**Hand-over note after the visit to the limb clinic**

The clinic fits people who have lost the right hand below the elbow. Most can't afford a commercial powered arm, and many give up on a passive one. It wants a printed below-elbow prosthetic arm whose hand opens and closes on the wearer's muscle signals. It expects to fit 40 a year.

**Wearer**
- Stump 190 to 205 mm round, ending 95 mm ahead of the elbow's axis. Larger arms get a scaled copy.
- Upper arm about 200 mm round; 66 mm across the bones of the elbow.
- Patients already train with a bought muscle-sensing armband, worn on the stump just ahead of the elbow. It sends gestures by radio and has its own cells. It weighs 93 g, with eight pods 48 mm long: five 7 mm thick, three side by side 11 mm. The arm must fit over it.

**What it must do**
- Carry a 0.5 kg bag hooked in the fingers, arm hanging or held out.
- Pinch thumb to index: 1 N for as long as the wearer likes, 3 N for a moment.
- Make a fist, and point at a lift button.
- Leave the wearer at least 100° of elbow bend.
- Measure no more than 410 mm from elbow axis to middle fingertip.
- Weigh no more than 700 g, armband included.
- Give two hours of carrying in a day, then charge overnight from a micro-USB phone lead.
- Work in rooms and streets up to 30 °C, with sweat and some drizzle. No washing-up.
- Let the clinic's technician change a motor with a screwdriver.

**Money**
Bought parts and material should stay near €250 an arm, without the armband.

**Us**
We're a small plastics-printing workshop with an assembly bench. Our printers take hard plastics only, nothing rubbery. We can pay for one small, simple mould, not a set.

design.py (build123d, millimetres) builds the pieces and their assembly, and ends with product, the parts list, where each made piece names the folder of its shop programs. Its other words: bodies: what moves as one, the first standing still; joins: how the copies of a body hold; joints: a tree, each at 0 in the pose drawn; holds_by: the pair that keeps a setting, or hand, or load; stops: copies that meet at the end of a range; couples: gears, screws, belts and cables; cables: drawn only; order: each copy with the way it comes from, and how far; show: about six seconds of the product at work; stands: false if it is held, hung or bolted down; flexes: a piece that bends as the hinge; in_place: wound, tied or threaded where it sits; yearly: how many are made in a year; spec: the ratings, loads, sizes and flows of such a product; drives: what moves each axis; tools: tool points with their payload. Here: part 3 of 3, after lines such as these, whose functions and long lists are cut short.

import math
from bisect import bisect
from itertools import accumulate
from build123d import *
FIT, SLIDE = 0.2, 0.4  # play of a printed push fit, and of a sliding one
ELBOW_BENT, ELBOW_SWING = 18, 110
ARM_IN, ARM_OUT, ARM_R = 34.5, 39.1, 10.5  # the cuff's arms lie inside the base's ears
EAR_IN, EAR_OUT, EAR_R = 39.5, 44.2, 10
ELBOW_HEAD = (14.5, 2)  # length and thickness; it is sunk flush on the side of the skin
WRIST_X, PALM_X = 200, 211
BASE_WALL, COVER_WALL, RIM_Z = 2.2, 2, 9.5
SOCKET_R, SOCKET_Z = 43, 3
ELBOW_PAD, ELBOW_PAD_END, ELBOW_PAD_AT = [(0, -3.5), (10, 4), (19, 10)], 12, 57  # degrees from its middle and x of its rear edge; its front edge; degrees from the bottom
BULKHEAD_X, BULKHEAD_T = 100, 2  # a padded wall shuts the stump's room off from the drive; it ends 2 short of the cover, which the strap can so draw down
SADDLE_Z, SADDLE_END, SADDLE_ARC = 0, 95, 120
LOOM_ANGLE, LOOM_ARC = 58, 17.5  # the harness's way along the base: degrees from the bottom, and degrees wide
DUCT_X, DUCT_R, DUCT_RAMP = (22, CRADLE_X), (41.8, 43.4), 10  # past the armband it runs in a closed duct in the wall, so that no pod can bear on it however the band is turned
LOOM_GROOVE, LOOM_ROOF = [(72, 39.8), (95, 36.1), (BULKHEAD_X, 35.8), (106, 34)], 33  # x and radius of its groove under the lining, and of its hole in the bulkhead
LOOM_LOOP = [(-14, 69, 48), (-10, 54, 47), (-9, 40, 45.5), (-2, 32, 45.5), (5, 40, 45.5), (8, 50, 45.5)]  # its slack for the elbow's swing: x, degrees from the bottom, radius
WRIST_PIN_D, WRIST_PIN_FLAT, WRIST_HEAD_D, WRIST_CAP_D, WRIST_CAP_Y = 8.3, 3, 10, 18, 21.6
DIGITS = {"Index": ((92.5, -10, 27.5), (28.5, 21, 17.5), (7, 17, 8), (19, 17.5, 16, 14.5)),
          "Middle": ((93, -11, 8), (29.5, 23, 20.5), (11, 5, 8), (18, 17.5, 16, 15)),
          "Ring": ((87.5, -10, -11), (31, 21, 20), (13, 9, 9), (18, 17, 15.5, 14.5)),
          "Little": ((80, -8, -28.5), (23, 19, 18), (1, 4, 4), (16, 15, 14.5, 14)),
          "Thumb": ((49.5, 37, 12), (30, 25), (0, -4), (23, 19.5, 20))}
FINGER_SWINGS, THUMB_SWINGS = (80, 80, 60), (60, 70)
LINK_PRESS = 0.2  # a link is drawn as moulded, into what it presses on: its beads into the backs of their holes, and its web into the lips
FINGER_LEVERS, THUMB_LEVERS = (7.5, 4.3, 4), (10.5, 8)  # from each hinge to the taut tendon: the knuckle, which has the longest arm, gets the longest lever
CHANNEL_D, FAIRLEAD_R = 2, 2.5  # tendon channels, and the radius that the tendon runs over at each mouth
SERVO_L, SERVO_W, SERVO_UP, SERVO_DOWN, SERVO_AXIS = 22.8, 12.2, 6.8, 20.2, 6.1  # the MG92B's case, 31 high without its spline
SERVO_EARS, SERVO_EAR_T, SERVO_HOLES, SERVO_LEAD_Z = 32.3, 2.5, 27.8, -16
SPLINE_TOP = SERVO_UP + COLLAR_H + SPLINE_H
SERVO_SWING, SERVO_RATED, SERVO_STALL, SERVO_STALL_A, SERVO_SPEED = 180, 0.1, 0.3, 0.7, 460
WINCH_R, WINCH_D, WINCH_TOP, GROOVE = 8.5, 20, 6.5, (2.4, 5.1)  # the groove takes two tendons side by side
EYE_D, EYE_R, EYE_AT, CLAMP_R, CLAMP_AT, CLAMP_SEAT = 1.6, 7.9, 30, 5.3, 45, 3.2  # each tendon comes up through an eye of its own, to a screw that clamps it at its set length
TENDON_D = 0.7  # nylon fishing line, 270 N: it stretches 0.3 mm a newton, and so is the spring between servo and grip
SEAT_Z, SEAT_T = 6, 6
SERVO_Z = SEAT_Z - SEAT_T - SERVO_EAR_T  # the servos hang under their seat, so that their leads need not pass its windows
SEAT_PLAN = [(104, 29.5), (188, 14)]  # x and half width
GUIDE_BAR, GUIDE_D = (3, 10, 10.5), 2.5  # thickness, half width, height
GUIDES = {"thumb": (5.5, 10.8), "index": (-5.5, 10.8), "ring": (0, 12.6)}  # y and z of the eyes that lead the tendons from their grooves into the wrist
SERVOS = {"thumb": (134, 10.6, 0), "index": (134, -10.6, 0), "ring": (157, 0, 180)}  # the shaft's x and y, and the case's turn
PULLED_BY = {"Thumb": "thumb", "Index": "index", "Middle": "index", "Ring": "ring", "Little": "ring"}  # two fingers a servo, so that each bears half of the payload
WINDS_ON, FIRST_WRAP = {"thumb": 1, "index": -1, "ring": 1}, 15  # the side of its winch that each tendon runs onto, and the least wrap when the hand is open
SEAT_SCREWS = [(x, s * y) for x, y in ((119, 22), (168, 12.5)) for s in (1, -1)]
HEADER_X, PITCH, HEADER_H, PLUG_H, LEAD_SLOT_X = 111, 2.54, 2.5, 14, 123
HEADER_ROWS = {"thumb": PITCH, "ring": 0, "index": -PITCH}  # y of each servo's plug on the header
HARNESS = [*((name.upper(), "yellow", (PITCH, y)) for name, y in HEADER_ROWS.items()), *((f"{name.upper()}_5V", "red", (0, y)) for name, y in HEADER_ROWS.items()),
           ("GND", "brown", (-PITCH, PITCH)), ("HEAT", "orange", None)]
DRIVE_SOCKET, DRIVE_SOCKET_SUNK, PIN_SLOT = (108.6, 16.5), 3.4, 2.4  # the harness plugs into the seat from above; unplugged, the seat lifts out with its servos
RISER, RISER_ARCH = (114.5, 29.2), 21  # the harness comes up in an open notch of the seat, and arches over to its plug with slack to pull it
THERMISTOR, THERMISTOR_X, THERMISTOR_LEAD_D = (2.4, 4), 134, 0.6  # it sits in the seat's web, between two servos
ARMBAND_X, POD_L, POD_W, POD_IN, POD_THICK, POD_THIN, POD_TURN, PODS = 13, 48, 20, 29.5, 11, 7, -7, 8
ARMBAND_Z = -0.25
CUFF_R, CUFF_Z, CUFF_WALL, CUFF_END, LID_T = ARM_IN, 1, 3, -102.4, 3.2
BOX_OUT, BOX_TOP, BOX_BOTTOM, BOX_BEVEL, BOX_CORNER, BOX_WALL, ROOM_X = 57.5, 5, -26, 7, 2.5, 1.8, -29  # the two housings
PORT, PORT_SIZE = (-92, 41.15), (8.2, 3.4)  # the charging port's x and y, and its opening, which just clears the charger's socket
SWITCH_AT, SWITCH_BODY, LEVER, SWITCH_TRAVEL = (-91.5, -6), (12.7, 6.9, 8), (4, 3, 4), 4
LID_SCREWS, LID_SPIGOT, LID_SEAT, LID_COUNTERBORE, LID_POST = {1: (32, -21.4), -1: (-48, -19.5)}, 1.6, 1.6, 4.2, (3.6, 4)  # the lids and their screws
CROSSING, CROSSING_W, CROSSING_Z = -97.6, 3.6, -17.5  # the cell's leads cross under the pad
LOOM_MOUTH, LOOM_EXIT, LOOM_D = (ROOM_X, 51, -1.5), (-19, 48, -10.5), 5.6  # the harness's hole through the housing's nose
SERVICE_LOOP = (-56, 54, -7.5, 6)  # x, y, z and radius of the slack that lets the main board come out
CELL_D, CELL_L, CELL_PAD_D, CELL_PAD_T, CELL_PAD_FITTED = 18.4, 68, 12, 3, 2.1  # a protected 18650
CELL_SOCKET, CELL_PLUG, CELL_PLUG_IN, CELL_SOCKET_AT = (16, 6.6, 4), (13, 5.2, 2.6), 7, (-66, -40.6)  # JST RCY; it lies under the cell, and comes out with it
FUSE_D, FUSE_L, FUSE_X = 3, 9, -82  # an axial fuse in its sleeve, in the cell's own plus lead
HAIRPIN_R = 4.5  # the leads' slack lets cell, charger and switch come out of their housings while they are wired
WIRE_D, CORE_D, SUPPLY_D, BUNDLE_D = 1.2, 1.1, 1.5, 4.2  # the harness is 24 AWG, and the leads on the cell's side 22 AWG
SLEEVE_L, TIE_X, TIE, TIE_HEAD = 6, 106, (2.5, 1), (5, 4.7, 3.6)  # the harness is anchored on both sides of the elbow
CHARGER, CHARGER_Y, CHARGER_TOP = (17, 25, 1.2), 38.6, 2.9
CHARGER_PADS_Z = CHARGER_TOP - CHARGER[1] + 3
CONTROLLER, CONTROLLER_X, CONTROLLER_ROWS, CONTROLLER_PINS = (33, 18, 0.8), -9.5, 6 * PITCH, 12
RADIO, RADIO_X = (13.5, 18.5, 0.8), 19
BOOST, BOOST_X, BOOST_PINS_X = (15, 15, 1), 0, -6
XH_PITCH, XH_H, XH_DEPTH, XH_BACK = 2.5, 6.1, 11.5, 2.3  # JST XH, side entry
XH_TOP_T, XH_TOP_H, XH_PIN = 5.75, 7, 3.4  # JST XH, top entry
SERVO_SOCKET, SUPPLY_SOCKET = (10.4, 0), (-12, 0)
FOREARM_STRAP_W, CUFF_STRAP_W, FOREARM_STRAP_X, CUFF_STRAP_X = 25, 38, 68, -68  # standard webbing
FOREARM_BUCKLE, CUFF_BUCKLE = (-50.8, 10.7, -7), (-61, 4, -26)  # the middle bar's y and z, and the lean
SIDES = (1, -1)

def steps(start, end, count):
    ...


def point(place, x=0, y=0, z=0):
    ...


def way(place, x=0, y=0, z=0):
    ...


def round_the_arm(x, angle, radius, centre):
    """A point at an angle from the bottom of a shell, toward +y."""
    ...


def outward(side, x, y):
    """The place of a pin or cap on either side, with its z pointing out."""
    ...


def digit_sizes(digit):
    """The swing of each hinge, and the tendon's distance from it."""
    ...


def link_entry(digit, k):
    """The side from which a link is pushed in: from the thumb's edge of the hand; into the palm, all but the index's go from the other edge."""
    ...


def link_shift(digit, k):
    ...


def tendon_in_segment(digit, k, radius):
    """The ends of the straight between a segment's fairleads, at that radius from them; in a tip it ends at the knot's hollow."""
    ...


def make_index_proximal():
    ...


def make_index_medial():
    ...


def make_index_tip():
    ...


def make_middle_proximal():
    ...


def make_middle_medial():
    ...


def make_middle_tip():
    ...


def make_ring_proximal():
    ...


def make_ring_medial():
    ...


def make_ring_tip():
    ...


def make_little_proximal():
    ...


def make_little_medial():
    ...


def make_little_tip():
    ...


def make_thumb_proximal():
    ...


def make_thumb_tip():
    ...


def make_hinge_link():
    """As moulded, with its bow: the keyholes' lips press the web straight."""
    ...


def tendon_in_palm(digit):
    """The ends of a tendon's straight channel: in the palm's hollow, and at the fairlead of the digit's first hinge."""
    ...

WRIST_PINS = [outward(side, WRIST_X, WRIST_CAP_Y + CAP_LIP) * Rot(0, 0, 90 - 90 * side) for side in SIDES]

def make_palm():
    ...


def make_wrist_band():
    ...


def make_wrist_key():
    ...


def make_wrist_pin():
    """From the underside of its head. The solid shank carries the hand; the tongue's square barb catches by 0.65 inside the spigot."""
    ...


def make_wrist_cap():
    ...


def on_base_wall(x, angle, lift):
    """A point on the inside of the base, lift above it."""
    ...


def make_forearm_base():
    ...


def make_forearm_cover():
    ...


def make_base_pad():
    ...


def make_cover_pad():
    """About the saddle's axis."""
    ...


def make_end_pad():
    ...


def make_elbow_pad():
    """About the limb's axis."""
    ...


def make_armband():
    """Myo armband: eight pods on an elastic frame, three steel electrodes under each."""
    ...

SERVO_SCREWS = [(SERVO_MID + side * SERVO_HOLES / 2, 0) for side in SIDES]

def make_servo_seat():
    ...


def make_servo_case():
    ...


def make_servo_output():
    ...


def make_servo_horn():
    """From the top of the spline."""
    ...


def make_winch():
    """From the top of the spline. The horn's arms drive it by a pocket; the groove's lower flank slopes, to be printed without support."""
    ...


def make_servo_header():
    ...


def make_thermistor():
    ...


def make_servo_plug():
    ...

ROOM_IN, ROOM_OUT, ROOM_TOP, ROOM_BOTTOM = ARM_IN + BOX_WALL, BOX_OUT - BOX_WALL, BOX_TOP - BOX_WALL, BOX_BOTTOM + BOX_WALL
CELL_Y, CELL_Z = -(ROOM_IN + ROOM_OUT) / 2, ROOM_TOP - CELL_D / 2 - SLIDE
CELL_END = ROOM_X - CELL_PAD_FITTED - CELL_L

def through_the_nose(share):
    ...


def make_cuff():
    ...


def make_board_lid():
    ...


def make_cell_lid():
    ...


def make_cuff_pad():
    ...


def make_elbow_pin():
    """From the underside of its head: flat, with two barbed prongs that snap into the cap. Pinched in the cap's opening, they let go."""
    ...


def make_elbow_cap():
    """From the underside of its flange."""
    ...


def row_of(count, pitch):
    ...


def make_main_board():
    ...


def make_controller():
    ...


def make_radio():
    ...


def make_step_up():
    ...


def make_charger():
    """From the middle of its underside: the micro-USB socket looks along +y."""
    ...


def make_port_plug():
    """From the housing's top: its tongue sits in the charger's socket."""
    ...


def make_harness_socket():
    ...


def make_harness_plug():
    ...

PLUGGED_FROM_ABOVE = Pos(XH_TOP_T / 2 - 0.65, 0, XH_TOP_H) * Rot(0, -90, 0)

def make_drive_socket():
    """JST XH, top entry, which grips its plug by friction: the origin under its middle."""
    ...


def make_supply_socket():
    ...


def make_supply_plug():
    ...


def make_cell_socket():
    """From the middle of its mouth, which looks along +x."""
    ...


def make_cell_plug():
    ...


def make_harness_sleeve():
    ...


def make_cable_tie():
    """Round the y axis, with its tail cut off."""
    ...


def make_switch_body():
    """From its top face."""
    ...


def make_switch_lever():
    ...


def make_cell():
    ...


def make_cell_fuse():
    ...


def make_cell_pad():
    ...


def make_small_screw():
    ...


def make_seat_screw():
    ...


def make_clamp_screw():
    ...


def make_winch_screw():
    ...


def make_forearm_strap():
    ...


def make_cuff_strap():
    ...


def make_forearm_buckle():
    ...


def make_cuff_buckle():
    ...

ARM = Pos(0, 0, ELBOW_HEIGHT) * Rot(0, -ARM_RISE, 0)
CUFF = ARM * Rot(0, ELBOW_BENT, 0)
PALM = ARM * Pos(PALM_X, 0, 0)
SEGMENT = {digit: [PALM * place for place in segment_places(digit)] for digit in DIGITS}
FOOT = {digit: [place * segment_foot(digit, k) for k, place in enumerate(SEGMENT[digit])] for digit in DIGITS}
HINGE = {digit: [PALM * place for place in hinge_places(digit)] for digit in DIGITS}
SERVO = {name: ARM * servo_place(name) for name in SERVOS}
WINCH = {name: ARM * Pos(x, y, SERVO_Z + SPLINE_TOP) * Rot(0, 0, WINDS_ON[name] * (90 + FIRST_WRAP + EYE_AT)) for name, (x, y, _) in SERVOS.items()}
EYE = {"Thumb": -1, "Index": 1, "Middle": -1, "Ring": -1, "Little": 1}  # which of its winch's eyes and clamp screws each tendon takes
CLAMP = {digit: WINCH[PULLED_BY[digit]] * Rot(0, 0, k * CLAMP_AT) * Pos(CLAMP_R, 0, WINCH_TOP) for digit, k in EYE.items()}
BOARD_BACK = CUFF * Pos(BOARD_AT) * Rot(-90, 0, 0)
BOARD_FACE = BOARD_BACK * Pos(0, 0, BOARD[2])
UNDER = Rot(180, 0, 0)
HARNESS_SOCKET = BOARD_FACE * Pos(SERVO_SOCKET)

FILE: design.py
SUPPLY_INLET = BOARD_BACK * Pos(SUPPLY_SOCKET) * Rot(0, 180, 0)
PLUGGED = Pos(XH_DEPTH - XH_BACK, 0, 0.9)
CHARGER_PLACE = CUFF * Pos(PORT[0], CHARGER_Y, CHARGER_TOP - CHARGER[1] / 2) * Rot(-90, 0, 180)
SWITCH = CUFF * Pos(SWITCH_AT[0], ROOM_OUT, SWITCH_AT[1]) * Rot(-90, 0, 0)
HEADER = ARM * Pos(HEADER_X, 0, SEAT_Z - 0.1)
DRIVE_INLET = ARM * Pos(*DRIVE_SOCKET, SEAT_Z - DRIVE_SOCKET_SUNK)
DRIVE_PLUG = DRIVE_INLET * PLUGGED_FROM_ABOVE
BEAD = ARM * Pos(THERMISTOR_X, 0, SEAT_Z - SEAT_T)
CELL_JOINT = CUFF * Pos(*CELL_SOCKET_AT, ROOM_BOTTOM + CELL_SOCKET[2] / 2) * Rot(0, 0, 180)
FUSE = CUFF * Pos(FUSE_X, CELL_SOCKET_AT[1] - XH_PITCH / 2, ROOM_BOTTOM + FUSE_D / 2) * Rot(0, 90, 0)
SLEEVE = CUFF * Location(Plane(through_the_nose(0.45), z_dir=through_the_nose(1) - through_the_nose(0)))
TIE_SPOT = on_base_wall(TIE_X, LOOM_ANGLE, BUNDLE_D / 2 + TIE[1] + 0.5)


def buckle_place(frame, x, buckle):
    return frame * Pos(x, *buckle[:2]) * Rot(90 + buckle[2], 0, 0)


if __name__ == "__main__":
    hinge_link, small_screw, seat_screw = make_hinge_link(), make_small_screw(), make_seat_screw()
    servo_case, servo_output, servo_horn, servo_plug = make_servo_case(), make_servo_output(), make_servo_horn(), make_servo_plug()
    winch, winch_screw, clamp_screw, elbow_pad = make_winch(), make_winch_screw(), make_clamp_screw(), make_elbow_pad()
    wrist_pin, wrist_cap, elbow_pin, elbow_cap = make_wrist_pin(), make_wrist_cap(), make_elbow_pin(), make_elbow_cap()
    harness_plug = make_harness_plug()
    assembly = Compound(children=[
        ARM * make_forearm_base(),  # Forearm base-1
        ARM * make_forearm_cover(),  # Forearm cover-1
        ARM * make_base_pad(),  # Base pad-1
        ARM * Pos(0, 0, SADDLE_Z) * UNDER * make_cover_pad(),  # Cover pad-1
        ARM * Pos(BULKHEAD_X, 0, SOCKET_Z) * Rot(0, -90, 0) * make_end_pad(),  # End pad-1
        *[ARM * Pos(0, 0, SOCKET_Z) * Rot(side * ELBOW_PAD_AT, 0, 0) * elbow_pad for side in SIDES],  # Elbow pad
        ARM * Pos(ARMBAND_X + POD_L / 2, 0, ARMBAND_Z) * Rot(-POD_TURN, 0, 0) * make_armband(),  # Armband-1
        ARM * Pos(FOREARM_STRAP_X, 0, 0) * make_forearm_strap(),  # Forearm strap-1
        buckle_place(ARM, FOREARM_STRAP_X, FOREARM_BUCKLE) * make_forearm_buckle(),  # Forearm buckle-1
        ARM * make_servo_seat(),  # Servo seat-1
        *[ARM * Pos(x, y, SEAT_Z) * seat_screw for x, y in SEAT_SCREWS],  # Seat screw
        *[place * servo_case for place in SERVO.values()],  # Servo case
        *[place * Pos(0, 0, -SPLINE_TOP) * servo_output for place in WINCH.values()],  # Servo output
        *[place * servo_horn for place in WINCH.values()],  # Servo horn
        *[place * Pos(x, y, 0) * UNDER * small_screw for place in SERVO.values() for x, y in SERVO_SCREWS],  # Servo screw
        *[place * winch for place in WINCH.values()],  # Winch
        *[place * Pos(0, 0, WINCH_TOP) * winch_screw for place in WINCH.values()],  # Winch screw
        *[place * clamp_screw for place in CLAMP.values()],  # Tendon screw
        HEADER * make_servo_header(),  # Servo header-1

        *[HEADER * Pos(0, y, 0) * servo_plug for y in HEADER_ROWS.values()],  # Servo plug
        DRIVE_INLET * make_drive_socket(),  # Drive socket-1
        BEAD * make_thermistor(),  # Thermistor-1
        ARM * make_wrist_band(),  # Wrist band-1
        ARM * Pos(WRIST_X, 0, 0) * make_wrist_key(),  # Wrist key-1
        *[ARM * place * wrist_pin for place in WRIST_PINS],  # Wrist pin
        *[ARM * outward(side, WRIST_X, WRIST_CAP_Y) * wrist_cap for side in SIDES],  # Wrist cap
        PALM * make_palm(),  # Palm-1
        FOOT["Index"][0] * make_index_proximal(),  # Index proximal-1
        FOOT["Index"][1] * make_index_medial(),  # Index medial-1
        FOOT["Index"][2] * make_index_tip(),  # Index tip-1
        FOOT["Middle"][0] * make_middle_proximal(),  # Middle proximal-1
        FOOT["Middle"][1] * make_middle_medial(),  # Middle medial-1
        FOOT["Middle"][2] * make_middle_tip(),  # Middle tip-1
        FOOT["Ring"][0] * make_ring_proximal(),  # Ring proximal-1
        FOOT["Ring"][1] * make_ring_medial(),  # Ring medial-1
        FOOT["Ring"][2] * make_ring_tip(),  # Ring tip-1
        FOOT["Little"][0] * make_little_proximal(),  # Little proximal-1
        FOOT["Little"][1] * make_little_medial(),  # Little medial-1
        FOOT["Little"][2] * make_little_tip(),  # Little tip-1
        FOOT["Thumb"][0] * make_thumb_proximal(),  # Thumb proximal-1
        FOOT["Thumb"][1] * make_thumb_tip(),  # Thumb tip-1
        *[place * Pos(0, -LINK_PRESS, link_shift(digit, k)) * hinge_link for digit in DIGITS for k, place in enumerate(HINGE[digit])],  # Hinge link
        CUFF * make_cuff(),  # Cuff-1
        CUFF * make_cuff_pad(),  # Cuff pad-1
        *[CUFF * outward(side, 0, ARM_IN + ELBOW_HEAD[1]) * Rot(0, 0, 90) * elbow_pin for side in SIDES],  # Elbow pin
        *[CUFF * outward(side, 0, EAR_OUT + SLIDE) * Rot(0, 0, 90) * elbow_cap for side in SIDES],  # Elbow cap
        CUFF * Pos(CUFF_STRAP_X, 0, 0) * make_cuff_strap(),  # Cuff strap-1
        buckle_place(CUFF, CUFF_STRAP_X, CUFF_BUCKLE) * make_cuff_buckle(),  # Cuff buckle-1
        CUFF * Pos(CUFF_END, 0, 0) * make_board_lid(),  # Board lid-1
        CUFF * Pos(CUFF_END, 0, 0) * make_cell_lid(),  # Cell lid-1
        *[CUFF * Pos(CUFF_END - LID_SEAT, *LID_SCREWS[side]) * Rot(0, -90, 0) * small_screw for side in SIDES],  # Lid screw
        CUFF * Pos(CELL_END + CELL_L, CELL_Y, CELL_Z) * Rot(0, -90, 0) * make_cell(),  # Cell-1
        FUSE * make_cell_fuse(),  # Cell fuse-1
        CELL_JOINT * make_cell_plug(),  # Cell plug-1
        CELL_JOINT * make_cell_socket(),  # Cell socket-1
        CUFF * Pos(ROOM_X, CELL_Y, CELL_Z) * Rot(0, -90, 0) * make_cell_pad(),  # Cell pad-1
        BOARD_BACK * make_main_board(),  # Main board-1
        BOARD_FACE * Pos(CONTROLLER_X, 0, 0) * make_controller(),  # Controller-1
        BOARD_BACK * Pos(RADIO_X, 0, 0) * UNDER * make_radio(),  # Radio-1
        BOARD_BACK * Pos(BOOST_X, 0, 0) * UNDER * make_step_up(),  # Step-up-1
        HARNESS_SOCKET * make_harness_socket(),  # Harness socket-1
        HARNESS_SOCKET * PLUGGED * harness_plug,  # Harness plug-1
        DRIVE_PLUG * harness_plug,  # Harness plug-2
        SUPPLY_INLET * make_supply_socket(),  # Supply socket-1
        SUPPLY_INLET * PLUGGED * make_supply_plug(),  # Supply plug-1
        SLEEVE * make_harness_sleeve(),  # Harness sleeve-1
        ARM * Pos(TIE_SPOT) * Rot(LOOM_ANGLE + 180, 0, 0) * Rot(0, 0, 90) * make_cable_tie(),  # Cable tie-1
        CHARGER_PLACE * make_charger(),  # Charger-1
        CUFF * Pos(*PORT, BOX_TOP) * make_port_plug(),  # Port plug-1
        SWITCH * make_switch_body(),  # Switch body-1
        SWITCH * make_switch_lever(),  # Switch lever-1
    ])


# ---------------------------------------------------------------- The product

SEGMENT_NAMES = {digit: [f"{digit} {name}" for name in (("proximal", "tip") if digit == "Thumb" else ("proximal", "medial", "tip"))] for digit in DIGITS}
HINGE_NAMES = {digit: [f"{digit.lower()} {name}" for name in (("base", "end joint") if digit == "Thumb" else ("knuckle", "middle joint", "end joint"))] for digit in DIGITS}
LINKS = {digit: [f"Hinge link-{3 * n + k + 1}" for k in range(len(HINGE[digit]))] for n, digit in enumerate(DIGITS)}
SERVO_NUMBER = {name: k + 1 for k, name in enumerate(SERVOS)}
PINCH_FORCE, HOLDING_FORCE = 3, 1  # at the index fingertip: for a moment at stall, and for good at the rated torque


def xyz(vector):
    return [round(v, 3) for v in vector]


def via(body, place, spot, heading):
    return [body, xyz(point(place, *spot)), xyz(way(place, *heading))]


def lead(diameter, finish, *through):
    return {"d": diameter, "finish": finish, "through": list(through)}


def hinges_of(digit):
    """Each hinge of a digit: its name, place, swing and link, and the copy and body before and after it."""
    copies = ["Palm-1", *(f"{name}-1" for name in SEGMENT_NAMES[digit])]
    bodies = ["forearm", *(name.lower() for name in SEGMENT_NAMES[digit])]
    return list(zip(HINGE_NAMES[digit], HINGE[digit], digit_sizes(digit)[0], LINKS[digit], zip(copies, copies[1:]), zip(bodies, bodies[1:])))


def tendon(digit):
    """From its clamp screw down through its eye, round the winch, through the guide bar and the palm, and over each fairlead to the bar in the tip."""
    name, k = PULLED_BY[digit], EYE[digit]
    (x, y, _), side, winch = SERVOS[name], WINDS_ON[name], WINCH[name]
    above = -k * side * (TENDON_D + 0.05) / 2 * (name != "thumb")  # two share one groove and one guide
    groove, eye = sum(GROOVE) / 2 + above, Vector(SEAT_PLAN[1][0] - GUIDE_BAR[0] / 2, GUIDES[name][0], GUIDES[name][1] + above)
    a = math.atan2(eye.Y - y, eye.X - x) - side * math.asin(WINCH_R / math.hypot(eye.X - x, eye.Y - y))
    leaves = Vector(x - side * WINCH_R * math.sin(a), y + side * WINCH_R * math.cos(a), SERVO_Z + SPLINE_TOP + groove)
    start, mouth = tendon_in_palm(digit)
    shares = (0.04, 0.5, 1) if digit == "Thumb" else (0.65, 1)
    enters = start + (mouth - start) * shares[0] + Vector(PALM_X, 0, 0)
    through = [via(f"{name} winch", CLAMP[digit], (CLAMP_SEAT / 2 - TENDON_D / 2, 0, 0), (1, 0, 0.3)), via(f"{name} winch", winch * Rot(0, 0, k * EYE_AT), (EYE_R, 0, WINCH_TOP - 0.5), (0, 0, -1)),
               *(via(f"{name} winch", winch * Rot(0, 0, turn), (WINCH_R, 0, groove), (0, -side, 0)) for turn in range(k * EYE_AT - side * 8, -side * (EYE_AT + 9), -side * EYE_AT)),
               *(via("forearm", ARM, leaves + (eye - leaves) * share, eye - leaves) for share in (0, 0.85)),
               via("forearm", ARM, eye, (1, 0, 0)), via("forearm", ARM, eye + Vector(1, 0, 0) + (enters - eye).normalized() * 4, enters - eye),
               *(via("forearm", PALM, start + (mouth - start) * share, mouth - start) for share in shares)]
    for n, (place, segment_name) in enumerate(zip(SEGMENT[digit], SEGMENT_NAMES[digit])):
        first, second = tendon_in_segment(digit, n, FAIRLEAD_R + TENDON_D / 2 + 0.05)
        through += [via(segment_name.lower(), place, spot, second - first) for spot in (first, second)]
    return lead(TENDON_D, "white plastic", *through)


def tendon_tail():
    """The spare end of the thumb's tendon runs back from its knot, and hangs out of the end joint."""
    tip, beside = SEGMENT["Thumb"][1], Vector(0, 0, TENDON_D)
    first, second = tendon_in_segment("Thumb", 1, FAIRLEAD_R + CHANNEL_D / 2)
    out = Vector(1, THUMB_LEVERS[1] + 4, 0) + beside
    end = point(tip, *out) + Vector(0, -2, -14)
    return lead(TENDON_D, "white plastic", *(via("thumb tip", tip, spot + beside * 0.8, first - second) for spot in (second, first)),
                via("thumb tip", tip, out, (-0.3, 1, 0)), ["thumb tip", xyz(end), [0, 0, -1]])


def harness_wire(k):
    """From the plug on the main board round a service loop, out of the housing's nose, in a loop under the elbow, through the base's duct and under its lining,
    and up beside the servo seat to the plug on it."""
    colour, row, middle = HARNESS[k][1], row_of(len(HARNESS), 1)[k], len(HARNESS) // 2
    out_of_it, flat_angle = round_the_arm(0, LOOM_ANGLE, 1, 0), LOOM_ANGLE - row * LOOM_ARC / (len(HARNESS) + 0.5)

    def bundled(body, place, spot, heading):  # one wire in the middle, and the others round it
        beside, bunch = heading.cross(out_of_it).normalized(), math.tau * (middle - k) / (len(HARNESS) - 1)
        return via(body, place, spot + (beside * math.sin(bunch) + beside.cross(heading.normalized()) * math.cos(bunch)) * (BUNDLE_D - WIRE_D) / 2 * (k > 0), heading)

    duct = [(DUCT_X[0] - DUCT_RAMP / 2, DUCT_R[1] + 0.3), (DUCT_X[0] + 2, sum(DUCT_R) / 2), (DUCT_X[1] + 1, sum(DUCT_R) / 2 - 0.1)]
    flat = [round_the_arm(x, flat_angle, r, SOCKET_Z) for x, r in (*duct, *((x, r - 0.75) for x, r in LOOM_GROOVE))]
    headings = [flat[1] - flat[0], (1, 0, 0), (1, 0, 0), *(after - before for before, after in zip(flat[2:], flat[4:]))]
    plug, nose = HARNESS_SOCKET * PLUGGED * Pos(2, -row * XH_PITCH, 2), through_the_nose(1) - through_the_nose(0)
    start, (x, y, z, r) = point(CUFF.inverse() * plug), SERVICE_LOOP
    y, r = y + (k // middle - 0.5) * (WIRE_D + 0.1), r - row_of(middle, WIRE_D + 0.1)[k % middle]  # the service loop lies in two layers
    turned = (start.Z + z - r) / 2
    loop = [point(ARM.inverse() * CUFF, *LOOM_EXIT), *(round_the_arm(*spot, SOCKET_Z) for spot in LOOM_LOOP), round_the_arm(duct[0][0], LOOM_ANGLE, duct[0][1], SOCKET_Z)]
    end = point(ARM.inverse() * DRIVE_PLUG, 2, row * XH_PITCH, 2)
    crest = Vector((RISER[0] + end.X) / 2, (RISER[1] + end.Y) / 2, RISER_ARCH - row * WIRE_D / 2)
    return lead(WIRE_D, f"{colour} plastic", via("cuff", plug, (0, 0, 0), (1, 0, 0)), via("cuff", CUFF, (start.X + 3.6, (start.Y + y) / 2, (start.Z + turned) / 2), (0, y - start.Y, turned - start.Z)),
                via("cuff", CUFF, (start.X, y, turned), (-1, 0, 0)), via("cuff", CUFF, (x, y, z - r), (-1, 0, 0)), via("cuff", CUFF, (x - r, y, z), (0, 0, 1)),
                via("cuff", CUFF, (x, y, z + r), (1, 0, 0)), via("cuff", CUFF, (start.X - 3, y, z + r + 1), (1, 0, 0)),
                *(bundled("cuff", CUFF, through_the_nose(share), nose) for share in (0, 1)),
                *(bundled("forearm", ARM, spot, after - before) for before, spot, after in zip(loop, loop[1:], loop[2:])),
                *(via("forearm", ARM, spot, heading) for spot, heading in zip(flat, headings)), bundled("forearm", ARM, TIE_SPOT, Vector(1, 0, 0)),
                *(bundled("forearm", ARM, Vector(*RISER, height), Vector(0, 0, 1)) for height in (SEAT_Z - SEAT_T - 2, RIM_Z + 2)),
                via("forearm", ARM, crest, (end.X - RISER[0], end.Y - RISER[1], 0)), via("forearm", ARM, end, (0, 0, -1)))


def seat_wire(k):
    """Under the seat, soldered on the bench: from a way of the drive socket to its pin on the header."""
    (_, colour, pin), y = HARNESS[k], row_of(len(HARNESS), XH_PITCH)[k]
    low = (DRIVE_SOCKET[0] + HEADER_X + pin[0]) / 2, (DRIVE_SOCKET[1] + y + pin[1]) / 2, SEAT_Z - SEAT_T - 5 - k * (WIRE_D + 0.3)
    return lead(WIRE_D, f"{colour} plastic", via("forearm", DRIVE_INLET, (0, y, -XH_PIN), (0, 0, -1)), via("forearm", ARM, low, (HEADER_X + pin[0] - DRIVE_SOCKET[0], pin[1] - DRIVE_SOCKET[1] - y, 0)),
                via("forearm", HEADER, (*pin, -HEADER_H - 3), (0, 0, 1)))


def thermistor_leads():
    """Back under the seat, on each side of the servos' leads: one to the last way of the drive socket, and one to the header's ground."""
    ends = {1: [via("forearm", ARM, (HEADER_X + 3, 9, -17), (-0.5, 1, -0.1)), via("forearm", ARM, (DRIVE_SOCKET[0] + 1, DRIVE_SOCKET[1] + 4, -13), (-0.1, 1, 0.8)),
                via("forearm", DRIVE_INLET, (0, row_of(len(HARNESS), XH_PITCH)[-1], -XH_PIN), (0, 0, 1))],
            -1: [via("forearm", ARM, (HEADER_X + 1, -4.5, -7), (-1, 0, 0)), via("forearm", HEADER, (-PITCH, -PITCH, -HEADER_H - 3), (0, 0, 1))]}
    return [lead(THERMISTOR_LEAD_D, "black plastic", via("forearm", BEAD, (0, side * THERMISTOR_LEAD_D, 0), (0, 0, -1)), via("forearm", BEAD, (-6, side * 3.2, -5), (-1, 0, -0.3)),
                 via("forearm", ARM, (HEADER_X + 7, side * 3.2, -11 - 4 * side), (-1, 0, -0.2 * (1 + side))), *ends[side]) for side in SIDES]


def servo_core(name, k, finish):
    """One of a lead's three cores: from the case, back under the seat, up through its slot and down into the plug."""
    x, y, turn = SERVOS[name]
    lane, out = math.copysign(WIRE_D + 0.1, y) if y else 0, (1 - k) * WIRE_D
    z, slot, pin = SERVO_Z + SERVO_LEAD_Z - out, LEAD_SLOT_X - out, (k - 1) * PITCH
    through = [via("forearm", SERVO[name], (SERVO_AXIS - 1.4, out, SERVO_LEAD_Z), (1, 0, 0))]
    if y:
        through += [via("forearm", ARM, (x + SERVO_AXIS + 5, (y + out + lane) / 2, z), (0, -y, 0)), via("forearm", ARM, (x + SERVO_AXIS, lane, z), (-1, 0, 0))]
    return lead(CORE_D, finish, *through, via("forearm", ARM, (LEAD_SLOT_X + 7, lane, z), (-1, 0, 0)), via("forearm", ARM, (slot, lane, SEAT_Z - SEAT_T - 2), (0, 0, 1)),
                via("forearm", ARM, (slot, lane, SEAT_Z + PLUG_H), (0, 0, 1)), via("forearm", ARM, ((slot + HEADER_X + pin) / 2, 1.5 * lane, SEAT_Z + PLUG_H + 6 + out), (-1, 0, 0)),
                via("forearm", HEADER, (pin, HEADER_ROWS[name], PLUG_H), (0, 0, -1)))


def hairpin(x, y, z, start, radius=HAIRPIN_R, sense=1):
    """Half a turn of slack about x and z in a housing, from the angle start; sense 1 runs from +x toward +z."""
    return [via("cuff", CUFF, (x + radius * math.cos(a), y, z + radius * math.sin(a)), (-sense * math.sin(a), 0, sense * math.cos(a)))
            for a in (math.radians(start + sense * turn) for turn in (0, 90, 180))]


def cell_leads(side, finish):
    """One pole: the cell's own lead to its plug, the plus through the fuse; and the lead from the socket, under the cuff's pad, to the charger's battery pad."""
    x, r, y = CROSSING + side * (SUPPLY_D + 0.1) / 2, CUFF_R + SUPPLY_D / 2 + 0.05, side * XH_PITCH / 2
    lane, floor, behind = CELL_SOCKET_AT[1] - y, ROOM_BOTTOM + CELL_SOCKET[2] / 2, (ROOM_IN + CHARGER_Y) / 2
    leaves = via("cuff", CUFF, (CELL_END + 2, lane - 1.2, CELL_Z - math.sqrt((CELL_D / 2) ** 2 - (lane - 1.2 - CELL_Y) ** 2)), (0, 0, -1))
    plug = via("cuff", CELL_JOINT, (CELL_PLUG[0] - CELL_PLUG_IN, y, 0), (-1, 0, 0))
    own = [[leaves, via("cuff", FUSE, (0, 0, -FUSE_L / 2), (0, 0, 1))], [via("cuff", FUSE, (0, 0, FUSE_L / 2), (0, 0, 1)), plug]] if side > 0 else [[leaves, via("cuff", CUFF, (FUSE_X - FUSE_L / 2, lane, floor), (1, 0, 0)), plug]]
    under_pad = [via("cuff", CUFF, round_the_arm(x, a, r, CUFF_Z), (0, math.cos(math.radians(a)), math.sin(math.radians(a)))) for a in steps(-55, 55, 4)]
    back, turn = -ROOM_IN - 1.1 - (1 + side) * (SUPPLY_D + 0.1) / 2, PORT[0] - x
    return [*(lead(SUPPLY_D, finish, *run) for run in own),
            lead(SUPPLY_D, finish, via("cuff", CELL_JOINT, (-CELL_SOCKET[0], y, 0), (-1, 0, 0)), *hairpin(CELL_SOCKET_AT[0] + CELL_SOCKET[0] + 6, back, floor + HAIRPIN_R, -90),
                 via("cuff", CUFF, (x + 8, back, CROSSING_Z + 2), (-1, 0, -0.1)), via("cuff", CUFF, (x, -ROOM_IN + 0.5, CROSSING_Z + 0.3), (0, 1, 0)), *under_pad,
                 via("cuff", CUFF, (x, ARM_IN + 0.5, CROSSING_Z + 0.2), (0, 1, 0)), *hairpin(PORT[0], behind, SWITCH_AT[1] - 1, 180, turn, -1),
                 via("cuff", CUFF, (PORT[0] + turn, CHARGER_Y, CHARGER_PADS_Z), (0, 0.5, -1)))]


def supply_leads():
    """Charger to switch, switch to supply plug, and charger to supply plug, each with a hairpin of slack under the switch."""
    face, plug, tag = CHARGER_Y + CHARGER[2], SUPPLY_INLET * PLUGGED, -SWITCH_BODY[2] - 3.2
    x, z, lanes = CUFF_END + LID_SPIGOT + HAIRPIN_R + 1.2, ROOM_BOTTOM + HAIRPIN_R + 3, [face + 2.4 + k * (SUPPLY_D + 0.2) for k in range(4)]
    return [lead(SUPPLY_D, "red plastic", via("cuff", CUFF, (PORT[0] + 4, face, CHARGER_PADS_Z), (-0.5, 1, 0)), *hairpin(x, lanes[0], z, -90, sense=-1),
                 via("cuff", CUFF, (SWITCH_AT[0], lanes[0], SWITCH_AT[1] - 3), (0, 0, 1)), via("cuff", SWITCH, (0, 0, tag), (0, 0, 1))),
            lead(SUPPLY_D, "red plastic", via("cuff", SWITCH, (4.7, 0, tag), (0, 0, -1)), via("cuff", CUFF, (SWITCH_AT[0] + 4.7, lanes[0], z + HAIRPIN_R + 2), (0, 0, -1)),
                 via("cuff", CUFF, (SWITCH_AT[0] + 3, lanes[2], z), (-0.3, 0.6, -1)), *hairpin(x, lanes[3], z, -90, sense=-1),
                 via("cuff", CUFF, (SWITCH_AT[0] + 7, lanes[1] - 0.6, z + HAIRPIN_R + 0.5), (0.5, -1, 0.3)), via("cuff", plug, (2, -XH_PITCH / 2, 2), (-1, 0, 0))),
            lead(SUPPLY_D, "black plastic", via("cuff", CUFF, (PORT[0] + 7, face, CHARGER_PADS_Z), (-0.2, 1, 0)), *hairpin(x, lanes[1], z, -90, sense=-1), via("cuff", plug, (2, XH_PITCH / 2, 2), (-1, 0, 0)))]


def put(copies, place=None, heading=(0, 0, 1), travel=30):
    step = {"put": [copies] if isinstance(copies, str) else copies}
    return {**step, "from": xyz(way(place, *heading)), "travel": travel} if place else step


def put_by(copies, place, *moves):
    return {"put": [copies] if isinstance(copies, str) else copies, "path": [xyz(point(place, *move) - point(place)) for move in moves]}


def digit_steps(digit):
    """A digit is linked up aside, set against the palm, and pinned there by its first link."""
    hinges = hinges_of(digit)
    aside = [put(hinges[0][4][1])]
    for k, (_, place, _, link_copy, (_, after), _) in list(enumerate(hinges))[1:]:
        aside += [put(link_copy, place, (0, 0, link_entry(digit, k)), 22), put(after, place, (0, 0, -link_entry(digit, k)), 26)]
    _, place, _, link_copy, _, _ = hinges[0]
    return [{"group": digit.lower(), "steps": aside}, put("@" + digit.lower(), place, (1, 0, 0), 40), put(link_copy, place, (0, 0, link_entry(digit, 0)), 24)]


def copies_of(name, count):
    return [f"{name}-{k + 1}" for k in range(count)]


def made(finish, *names, material="PLA"):
    return {name: {"folder": name.lower().replace(" ", "_"), "material": material, "finish": finish} for name in names}


def bought(name, finish, material, grams, **more):
    return {"bought": name, "finish": finish, "material": material, "grams": grams, **more}


SILVER, BLACK = "#8f9399 plastic", "#1b1b1e plastic"
SERVO_UNIT = "micro hobby servo MG92B, metal gears, ball bearing, 5 V, 0.7 A, 0.30 N m"
SWITCH_UNIT = "slide switch SPDT 3 A, 12.7 x 6.9, 4 mm travel, lever 4"
ON_THE_BOARD = {"Harness socket-1": 1, "Supply socket-1": -1, "Radio-1": -1, "Step-up-1": -1, "Controller-1": 1}  # the side of each, in the order of soldering: the controller covers the others' joints

product = {
    "name": "Printed myoelectric prosthetic arm",
    "yearly": 40,
    "pieces": {
        **made(BLACK, "Forearm base", "Wrist band", "Wrist cap", "Cuff", "Board lid", "Cell lid", "Elbow pin"),
        **made(BLACK, "Servo seat", material="ABS"), **made("white plastic", "Winch", material="ABS"),  # what touches a warm servo is ABS, which bears 80 C
        **made(SILVER, "Palm", *(name for names in SEGMENT_NAMES.values() for name in names)),  # their gripping faces are brushed with liquid rubber
        **made("#a9adb4 plastic", "Forearm cover", "Wrist pin", "Wrist key"),
        **made("white plastic", "Elbow cap"),
        **made("#303033 rubber", "Hinge link", material="TPU"),
        **made("#3c3e40 foam", "Base pad", "Cover pad", "End pad", "Elbow pad", "Cuff pad", "Cell pad", material="foam"),
        **made("#141414 fabric", "Forearm strap", "Cuff strap", material="fabric"),
        "Main board": {"folder": "main_board", "material": "FR4", "finish": "green plastic"},  # lacquered against sweat: the joints under the controller before that is soldered on, then the rest, with its sockets, button and serial holes masked
        "Armband": bought("Myo gesture armband: 8 EMG pods, motion sensor, Bluetooth LE, own cells", "black plastic", "ABS", 93),
        "Forearm buckle": bought("ladder-lock buckle for 25 mm webbing", "black plastic", "acetal", 2.2),
        "Cuff buckle": bought("ladder-lock buckle for 38 mm webbing", "black plastic", "acetal", 2.8),
        "Servo case": bought(SERVO_UNIT, "#27408b plastic", "PA6-GF30", 13),
        "Servo output": bought(SERVO_UNIT, "brass", "brass", 0.8, threads=[{"male": False, "d": 2, "pitch": 0.4, "from": [0, 0, SPLINE_TOP], "to": [0, 0, SPLINE_TOP - 4.5]}]),
        "Servo horn": bought(SERVO_UNIT, "white plastic", "acetal", 0.2),
        "Servo plug": bought("JR servo plug, 3 ways, 2.54 mm pitch, 3 A", "black plastic", "PA6", 0.4),
        "Servo header": bought("servo pin header 3x3, 2.54 mm pitch, common ground, 3 A", "black plastic", "PA6", 0.6),
        "Drive socket": bought("JST XH socket B8B-XH-A, 8 ways, 3 A", "white plastic", "PA6", 1),
        "Thermistor": bought("NTC thermistor 10k, epoxy bead 2.4 x 4, with two insulated leads", "black plastic", "epoxy", 0.1),
        "Servo screw": {"bought": "TAPPING 2x8"},
        "Lid screw": {"bought": "TAPPING 2x8"},
        "Tendon screw": {"bought": "TAPPING 2x6"},
        "Seat screw": {"bought": "TAPPING 2.9x13"},
        "Winch screw": {"bought": "ISO7045 M2x10"},  # locked by a dry nylon patch, since a liquid thread locker would crack the ABS winch
        "Cell": bought("protected lithium-ion cell 18650 with two leads, 3.7 V, 2600 mAh, cuts off at 6 A", "#2f6fb5 plastic", "steel", 46),
        "Cell fuse": bought("axial pico fuse 3 A, 125 V, in heat-shrink sleeve", "black plastic", "PVC", 0.2),
        "Cell plug": bought("JST RCY plug, 2 ways, 3 A", "red plastic", "PA6", 0.3),
        "Cell socket": bought("JST RCY socket, 2 ways, 3 A", "red plastic", "PA6", 0.4),
        "Charger": bought("TP4056 charger module 1 A, micro-USB", "#1f4fa0 paint", "FR4", 2),  # lacquered against sweat; set to 0.5 A by a 2k4 resistor: at 1 A it would soften its PLA slot
        "Port plug": bought("soft dust plug for micro-USB sockets, flange 9.6 x 5", "#303033 rubber", "TPU", 0.1),
        "Controller": bought("Arduino Pro Mini controller module, ATmega328P, 5 V, 16 MHz", "#1f4fa0 paint", "FR4", 3),
        "Radio": bought("HM-11 Bluetooth LE radio module, 3.3 V", "#1f4fa0 paint", "FR4", 0.7),
        "Step-up": bought("step-up converter module, 3 to 4.2 V in, limited to 3 A; 5 V 2.1 A out", "#1d6b3a paint", "FR4", 1.6),
        "Harness socket": bought("JST XH socket S8B-XH-A, 8 ways, 3 A", "white plastic", "PA6", 1.2),
        "Harness plug": bought("JST XH plug XHP-8, 8 ways, 3 A", "white plastic", "PA6", 0.8),
        "Supply socket": bought("JST XH socket S2B-XH-A, 2 ways, 3 A", "white plastic", "PA6", 0.4),
        "Supply plug": bought("JST XH plug XHP-2, 2 ways, 3 A", "white plastic", "PA6", 0.2),
        "Harness sleeve": bought("PVC cable sleeve 5.4 x 4.2, 6 long", "black plastic", "PVC", 0.1),
        "Cable tie": bought("cable tie 2.5 x 100, nylon, 80 N", "white plastic", "PA6", 0.3, flexible=True),
        "Switch body": bought(SWITCH_UNIT, "zinc steel", "zinc steel", 1.5),
        "Switch lever": bought(SWITCH_UNIT, "black plastic", "acetal", 0.3),
    },
    "bodies": {
        "cuff": ["Cuff-1"],
        "forearm": ["Forearm base-1", "Forearm cover-1", "Base pad-1", "Cover pad-1", "End pad-1", *copies_of("Elbow pad", 2), "Armband-1", "Forearm strap-1", "Forearm buckle-1", "Servo seat-1", "Servo header-1", "Cable tie-1",
                    "Drive socket-1", "Harness plug-2", "Thermistor-1", *copies_of("Seat screw", 4), *copies_of("Servo case", 3), *copies_of("Servo screw", 6), *copies_of("Servo plug", 3),
                    "Wrist band-1", "Wrist key-1", *copies_of("Wrist pin", 2), *copies_of("Wrist cap", 2), "Palm-1", *(links[0] for links in LINKS.values())],
        "switch lever": ["Switch lever-1"],
        **{f"{name} winch": [f"{piece}-{n}" for piece in ("Servo output", "Servo horn", "Winch", "Winch screw")] + [f"Tendon screw-{k}" for k, digit in enumerate(CLAMP, 1) if PULLED_BY[digit] == name]
           for name, n in SERVO_NUMBER.items()},
        **{name.lower(): [f"{name}-1", *LINKS[digit][k + 1:k + 2]] for digit in DIGITS for k, name in enumerate(SEGMENT_NAMES[digit])},
    },
    "joins": [
        *[[pad, "Forearm base-1", "glue"] for pad in ("Base pad-1", "End pad-1", *copies_of("Elbow pad", 2))], ["Cover pad-1", "Forearm cover-1", "glue"],
        ["Cuff pad-1", "Cuff-1", "glue"], ["Cell pad-1", "Cuff-1", "glue"],
        ["Armband-1", "Forearm base-1", "rests"],  # in use it grips the stump by its own elastic
        ["Forearm strap-1", "Forearm buckle-1", "sew"], ["Cuff strap-1", "Cuff buckle-1", "sew"],
        ["Forearm strap-1", "Forearm cover-1", "tie"], ["Forearm strap-1", "Forearm base-1", "tie"], ["Cuff strap-1", "Cuff-1", "tie"],
        ["Wrist key-1", "Wrist band-1", "glue"], ["Wrist key-1", "Palm-1", "glue"], ["Harness sleeve-1", "Cuff-1", "glue"],  # the sleeve is bedded in epoxy and filled with it, which anchors the wires
        *[[part, "Servo seat-1", "glue"] for part in ("Servo header-1", "Drive socket-1", "Thermistor-1")],
        *[[f"Elbow cap-{n}", f"Elbow pin-{n}", "snap"] for n in (1, 2)], *[[pin, "Palm-1", "snap"] for pin in copies_of("Wrist pin", 2)],
        *[[part, "Main board-1", "solder"] for part in ON_THE_BOARD],
        # Plugs hold by their sprung contacts and their housings' detents, and pull off by hand
        *[[plug, "Servo header-1", "press"] for plug in copies_of("Servo plug", 3)], *[[f"{name} plug-1", f"{name} socket-1", "press"] for name in ("Harness", "Supply", "Cell")],
        ["Harness plug-2", "Drive socket-1", "press"], ["Port plug-1", "Charger-1", "press"],
        ["Cell socket-1", "Cuff-1", "rests"], ["Cell fuse-1", "Cuff-1", "rests"], ["Cell-1", "Cuff-1", "rests"],  # the lid's posts press the cell against its foam pad
        *[[link_copy, copy, "snap"] for digit in DIGITS for _, _, _, link_copy, copies, _ in hinges_of(digit) for copy in copies],
    ],
    "joints": [
        {"name": "elbow", "type": "hinge", "on": "cuff", "moves": "forearm", "at": xyz(point(ARM)), "axis": [0, -1, 0], "range": [-ELBOW_BENT, ELBOW_SWING - ELBOW_BENT], "holds_by": "hand"},
        {"name": "main switch", "type": "slide", "on": "cuff", "moves": "switch lever", "at": xyz(point(SWITCH)), "axis": xyz(way(SWITCH, 1)), "range": [0, SWITCH_TRAVEL],
         "holds_by": ["Switch body-1", "Switch lever-1"]},
        *[{"name": f"{name} servo", "type": "hinge", "on": "forearm", "moves": f"{name} winch", "at": xyz(point(place)), "axis": xyz(way(place, 0, 0, WINDS_ON[name])), "range": [0, SERVO_SWING]}
          for name, place in SERVO.items()],
        *[{"name": name, "type": "hinge", "on": bodies[0], "moves": bodies[1], "at": xyz(point(place)), "axis": xyz(way(place, 0, 0, 1)), "range": [0, swing], "flexes": link_copy}
          for digit in DIGITS for name, place, swing, link_copy, _, bodies in hinges_of(digit)],
    ],
    "stops": [*[{"joint": "elbow", "at": at, "between": ["Cuff-1", "Forearm base-1"]} for at in (-ELBOW_BENT, ELBOW_SWING - ELBOW_BENT)],
              *[{"joint": name, "at": 0, "between": list(copies)} for digit in DIGITS for name, _, _, _, copies, _ in hinges_of(digit)]],
    # Half a turn of a winch takes in 26.7 mm. With the tendon taut on its fairleads a finger meets the palm after 23 to 24 mm, and all its stops after 26.5; the thumb's take 24.2.
    # The rest stretches the line, which also lets the two fingers on one winch settle round an object.
    # The joints of a digit share that stroke as the object lets them, and not in a fixed ratio
    "couples": [{"follows": name, "drive": f"{PULLED_BY[digit]} servo", "ratio": round(swing / SERVO_SWING, 4), "cable": True}
                for digit in DIGITS for name, _, swing, *_ in hinges_of(digit)],
    "drives": [{"joint": f"{name} servo", "by": [f"Servo case-{n}", f"Servo output-{n}"], "rated": SERVO_RATED, "peak": SERVO_STALL, "speed": SERVO_SPEED} for name, n in SERVO_NUMBER.items()],
    # A winch pulls 11.8 N at the rated torque and 35.3 N at stall. Hooked in the fingers of the hanging arm the payload turns the knuckles with 135 N mm at most,
    # which takes 0.086 N m of each finger servo, links included, and 0.12 N m at 1.5 g. On bare PLA a smooth cup, held by friction alone, may weigh 0.26 kg for good, and 0.5 kg for a minute.
    "tools": [{"on": "Middle proximal-1", "at": xyz(point(SEGMENT["Middle"][0], 20, 20)), "payload_kg": 0.5}],  # all four fingers share the payload
    # Rails
    #   3.7 V, 3 A at most: protected cell -> 3 A fuse in its lead -> cell plug -> two leads under the cuff's pad -> the charger's battery pads -> main switch -> supply plug -> step-up module.
    #   5 V, 0.7 A with all three servos holding, 2.1 A for a moment with all stalled: step-up module -> controller and current monitor, and through a shunt and a harness wire
    #     of its own to each servo; one wire is their return. The main switch cuts it.
    #     The module limits its input to the 3 A that fuse, switch and plugs bear; with all three stalled and the cell at 3.4 V the rail sags to 4.7 V.
    #   3.3 V, 20 mA: regulator on the main board -> radio.
    # Each servo has its own driver and potentiometer, and takes its pulses from the controller through the harness, the drive socket, the header and its flat lead:
    #   thumb D9, index and middle finger D5, ring and little finger D7; the index winch closes clockwise, the other two anticlockwise.
    # An INA3221 reads the three 100 milliohm shunts, each by itself, at 0.4 mA a count: the rated 0.23 A is 575 counts. The controller closes a servo until it draws that,
    #   which the tendon's stretch makes 1 N for 2 degrees, and then holds its angle, also when the load asks for more: 0.17 N m for a minute, stall for 2 s.
    # The thermistor in the servo seat reaches the controller's pin A3 by the harness's last way. At 55 C the armband buzzes; at 60 C, or when a servo's time is up,
    #   the grip is eased slowly. Carrying the payload makes 2 W: the vented bay is then 14 K over the room, and a servo's case 42 K.
    # The armband has its own cells, and reaches the controller through the radio.
    "cables": [
        *[tendon(digit) for digit in DIGITS], tendon_tail(),
        *[harness_wire(k) for k in range(len(HARNESS))], *[seat_wire(k) for k in range(len(HARNESS) - 1)], *thermistor_leads(),
        *[servo_core(name, k, f"{colour} plastic") for name in SERVOS for k, colour in enumerate(("brown", "red", "orange"))],
        *cell_leads(1, "red plastic"), *cell_leads(-1, "black plastic"), *supply_leads(),
    ],
    "order": [
        put("Forearm base-1"), put(copies_of("Elbow pad", 2), ARM, (-1, 0, 0)),

        {"group": "cuff", "steps": [
            put("Cuff-1"),
            {"group": "board", "steps": [put("Main board-1"), *[put(part, BOARD_FACE, (0, 0, side)) for part, side in ON_THE_BOARD.items()],
                                         put("Harness plug-1", HARNESS_SOCKET, (1, 0, 0)), put("Supply plug-1", SUPPLY_INLET, (1, 0, 0))]},
            # The cell's leads are drawn through their holes, and charger, switch and supply plug are wired outside the housing
            put("@board", CUFF, (-1, 0, 0), 90), put_by(["Switch body-1", "Switch lever-1"], CUFF, (0, -6.8, 0), (-25, 0, 0)),
            put("Harness sleeve-1", SLEEVE), put("Charger-1", CUFF, (-1, 0, 0)), put("Cell pad-1", CUFF, (-1, 0, 0), 90),
            {"group": "cell joint", "steps": [put("Cell socket-1"), put("Cell plug-1", CELL_JOINT, (1, 0, 0))]},
            put("@cell joint", CUFF, (-1, 0, 0), 60), put("Cell fuse-1", CUFF, (-1, 0, 0)), put("Cell-1", CUFF, (-1, 0, 0), 90),
            put(["Board lid-1", "Cell lid-1"], CUFF, (-1, 0, 0)), put(copies_of("Lid screw", 2), CUFF, (-1, 0, 0)), put("Cuff pad-1", CUFF, travel=50), put("Port plug-1", CUFF)]},
        put("@cuff", CUFF, (-1, 0, 0), 50),
        *[step for n, side in enumerate(SIDES, 1) for step in (put(f"Elbow pin-{n}", ARM, (0, -side, 0), 20), put(f"Elbow cap-{n}", ARM, (0, side, 0), 15))],
        # The harness is now pushed through the base's duct, its groove and the bulkhead, tied while the bay is empty, and crimped for its second plug
        {"put": ["Cable tie-1"], "in_place": "tied"},
        {"group": "drive", "steps": [
            put("Servo seat-1"), put("Servo header-1", ARM), put("Drive socket-1", ARM), put("Thermistor-1", ARM, (0, 0, -1)),
            *[put([f"Servo case-{n}", f"Servo output-{n}"], ARM, (0, 0, -1), 40) for n in SERVO_NUMBER.values()],
            put(copies_of("Servo screw", 6), ARM, (0, 0, -1)), put(copies_of("Servo horn", 3), ARM), put(copies_of("Winch", 3), ARM), put(copies_of("Winch screw", 3), ARM),
            *[put(plug, ARM) for plug in copies_of("Servo plug", 3)]]},
        put("@drive", ARM, travel=60), put(copies_of("Seat screw", 4), ARM, travel=40),
        put("Harness plug-2", ARM), put("End pad-1", ARM, (-1, 0, 0), 120), put("Base pad-1", ARM, travel=60),
        {"group": "hand", "steps": [put("Palm-1"), *[step for digit in ("Middle", "Index", "Ring", "Little", "Thumb") for step in digit_steps(digit)],
                                    put("Wrist band-1", ARM, (-1, 0, 0)), put("Wrist key-1", ARM, (0, -1, 0), 45)]},
        put("@hand", ARM, (1, 0, 0), 40),
        put(copies_of("Tendon screw", len(CLAMP)), ARM),  # with the servos at 0, each tendon is led through guide bar and eye, drawn just taut and clamped
        put("Armband-1", ARM, travel=100), {"group": "cover", "steps": [put("Forearm cover-1"), put("Cover pad-1", ARM, (0, 0, -1), 60)]}, put("@cover", ARM, travel=80),
        *[step for n, side in enumerate(SIDES, 1) for step in (put(f"Wrist cap-{n}", ARM, (0, side, 0), 15), put(f"Wrist pin-{n}", ARM, (0, side, 0), 20))],
        put("Forearm buckle-1", ARM, (0, -1, 0)), {"put": ["Forearm strap-1"], "in_place": "threaded"},
        put("Cuff buckle-1", ARM, (0, -1, 0)), {"put": ["Cuff strap-1"], "in_place": "threaded"},
    ],
    "show": [
        {"move": {"main switch": SWITCH_TRAVEL}, "seconds": 0.3},
        {"move": {"ring servo": 90, "index servo": 90, "thumb servo": 20}, "seconds": 0.8},  # grips
        {"move": {"elbow": 75}, "seconds": 1},  # lifts
        {"move": {"ring servo": 0, "index servo": 0, "thumb servo": 0}, "seconds": 0.5},  # lets go
        {"move": {"index servo": 83, "thumb servo": 40, "elbow": 30}, "seconds": 0.8},  # pinches, tip on tip
        {"move": {"ring servo": 155, "index servo": 0, "thumb servo": 0}, "seconds": 0.7},  # points with two fingers
        {"move": {"index servo": 162}, "seconds": 0.6},  # makes a fist: the fingertips lie on the palm
        {"move": {"ring servo": 0, "index servo": 0}, "seconds": 0.7},
        {"move": {"thumb servo": 120}, "seconds": 0.6},
        {"move": {"thumb servo": 0, "elbow": 0}, "seconds": 0.7},
    ],
    "stands": False,  # it is worn
    "spec": {
        "grams": 530,
        "volts": 3.7,
        "loads": [{"joint": "elbow", "newton_metres": 2.2}],  # the payload in the hand, and the forearm's own weight
        # In a pinch the free middle finger takes 2.6 N of the winch's pull; on its 9.7 mm lever the index knuckle keeps 74 N mm at the rated torque and 290 at stall, after its link
        "work": [{"drive": "index servo", "by": "motor", "out": "index knuckle", "travel": FINGER_SWINGS[0], "newtons": force * sum(DIGITS["Index"][1]), "rated": 1000 * torque}
                 for force, torque in ((HOLDING_FORCE, SERVO_RATED), (PINCH_FORCE, SERVO_STALL))],
    },
}
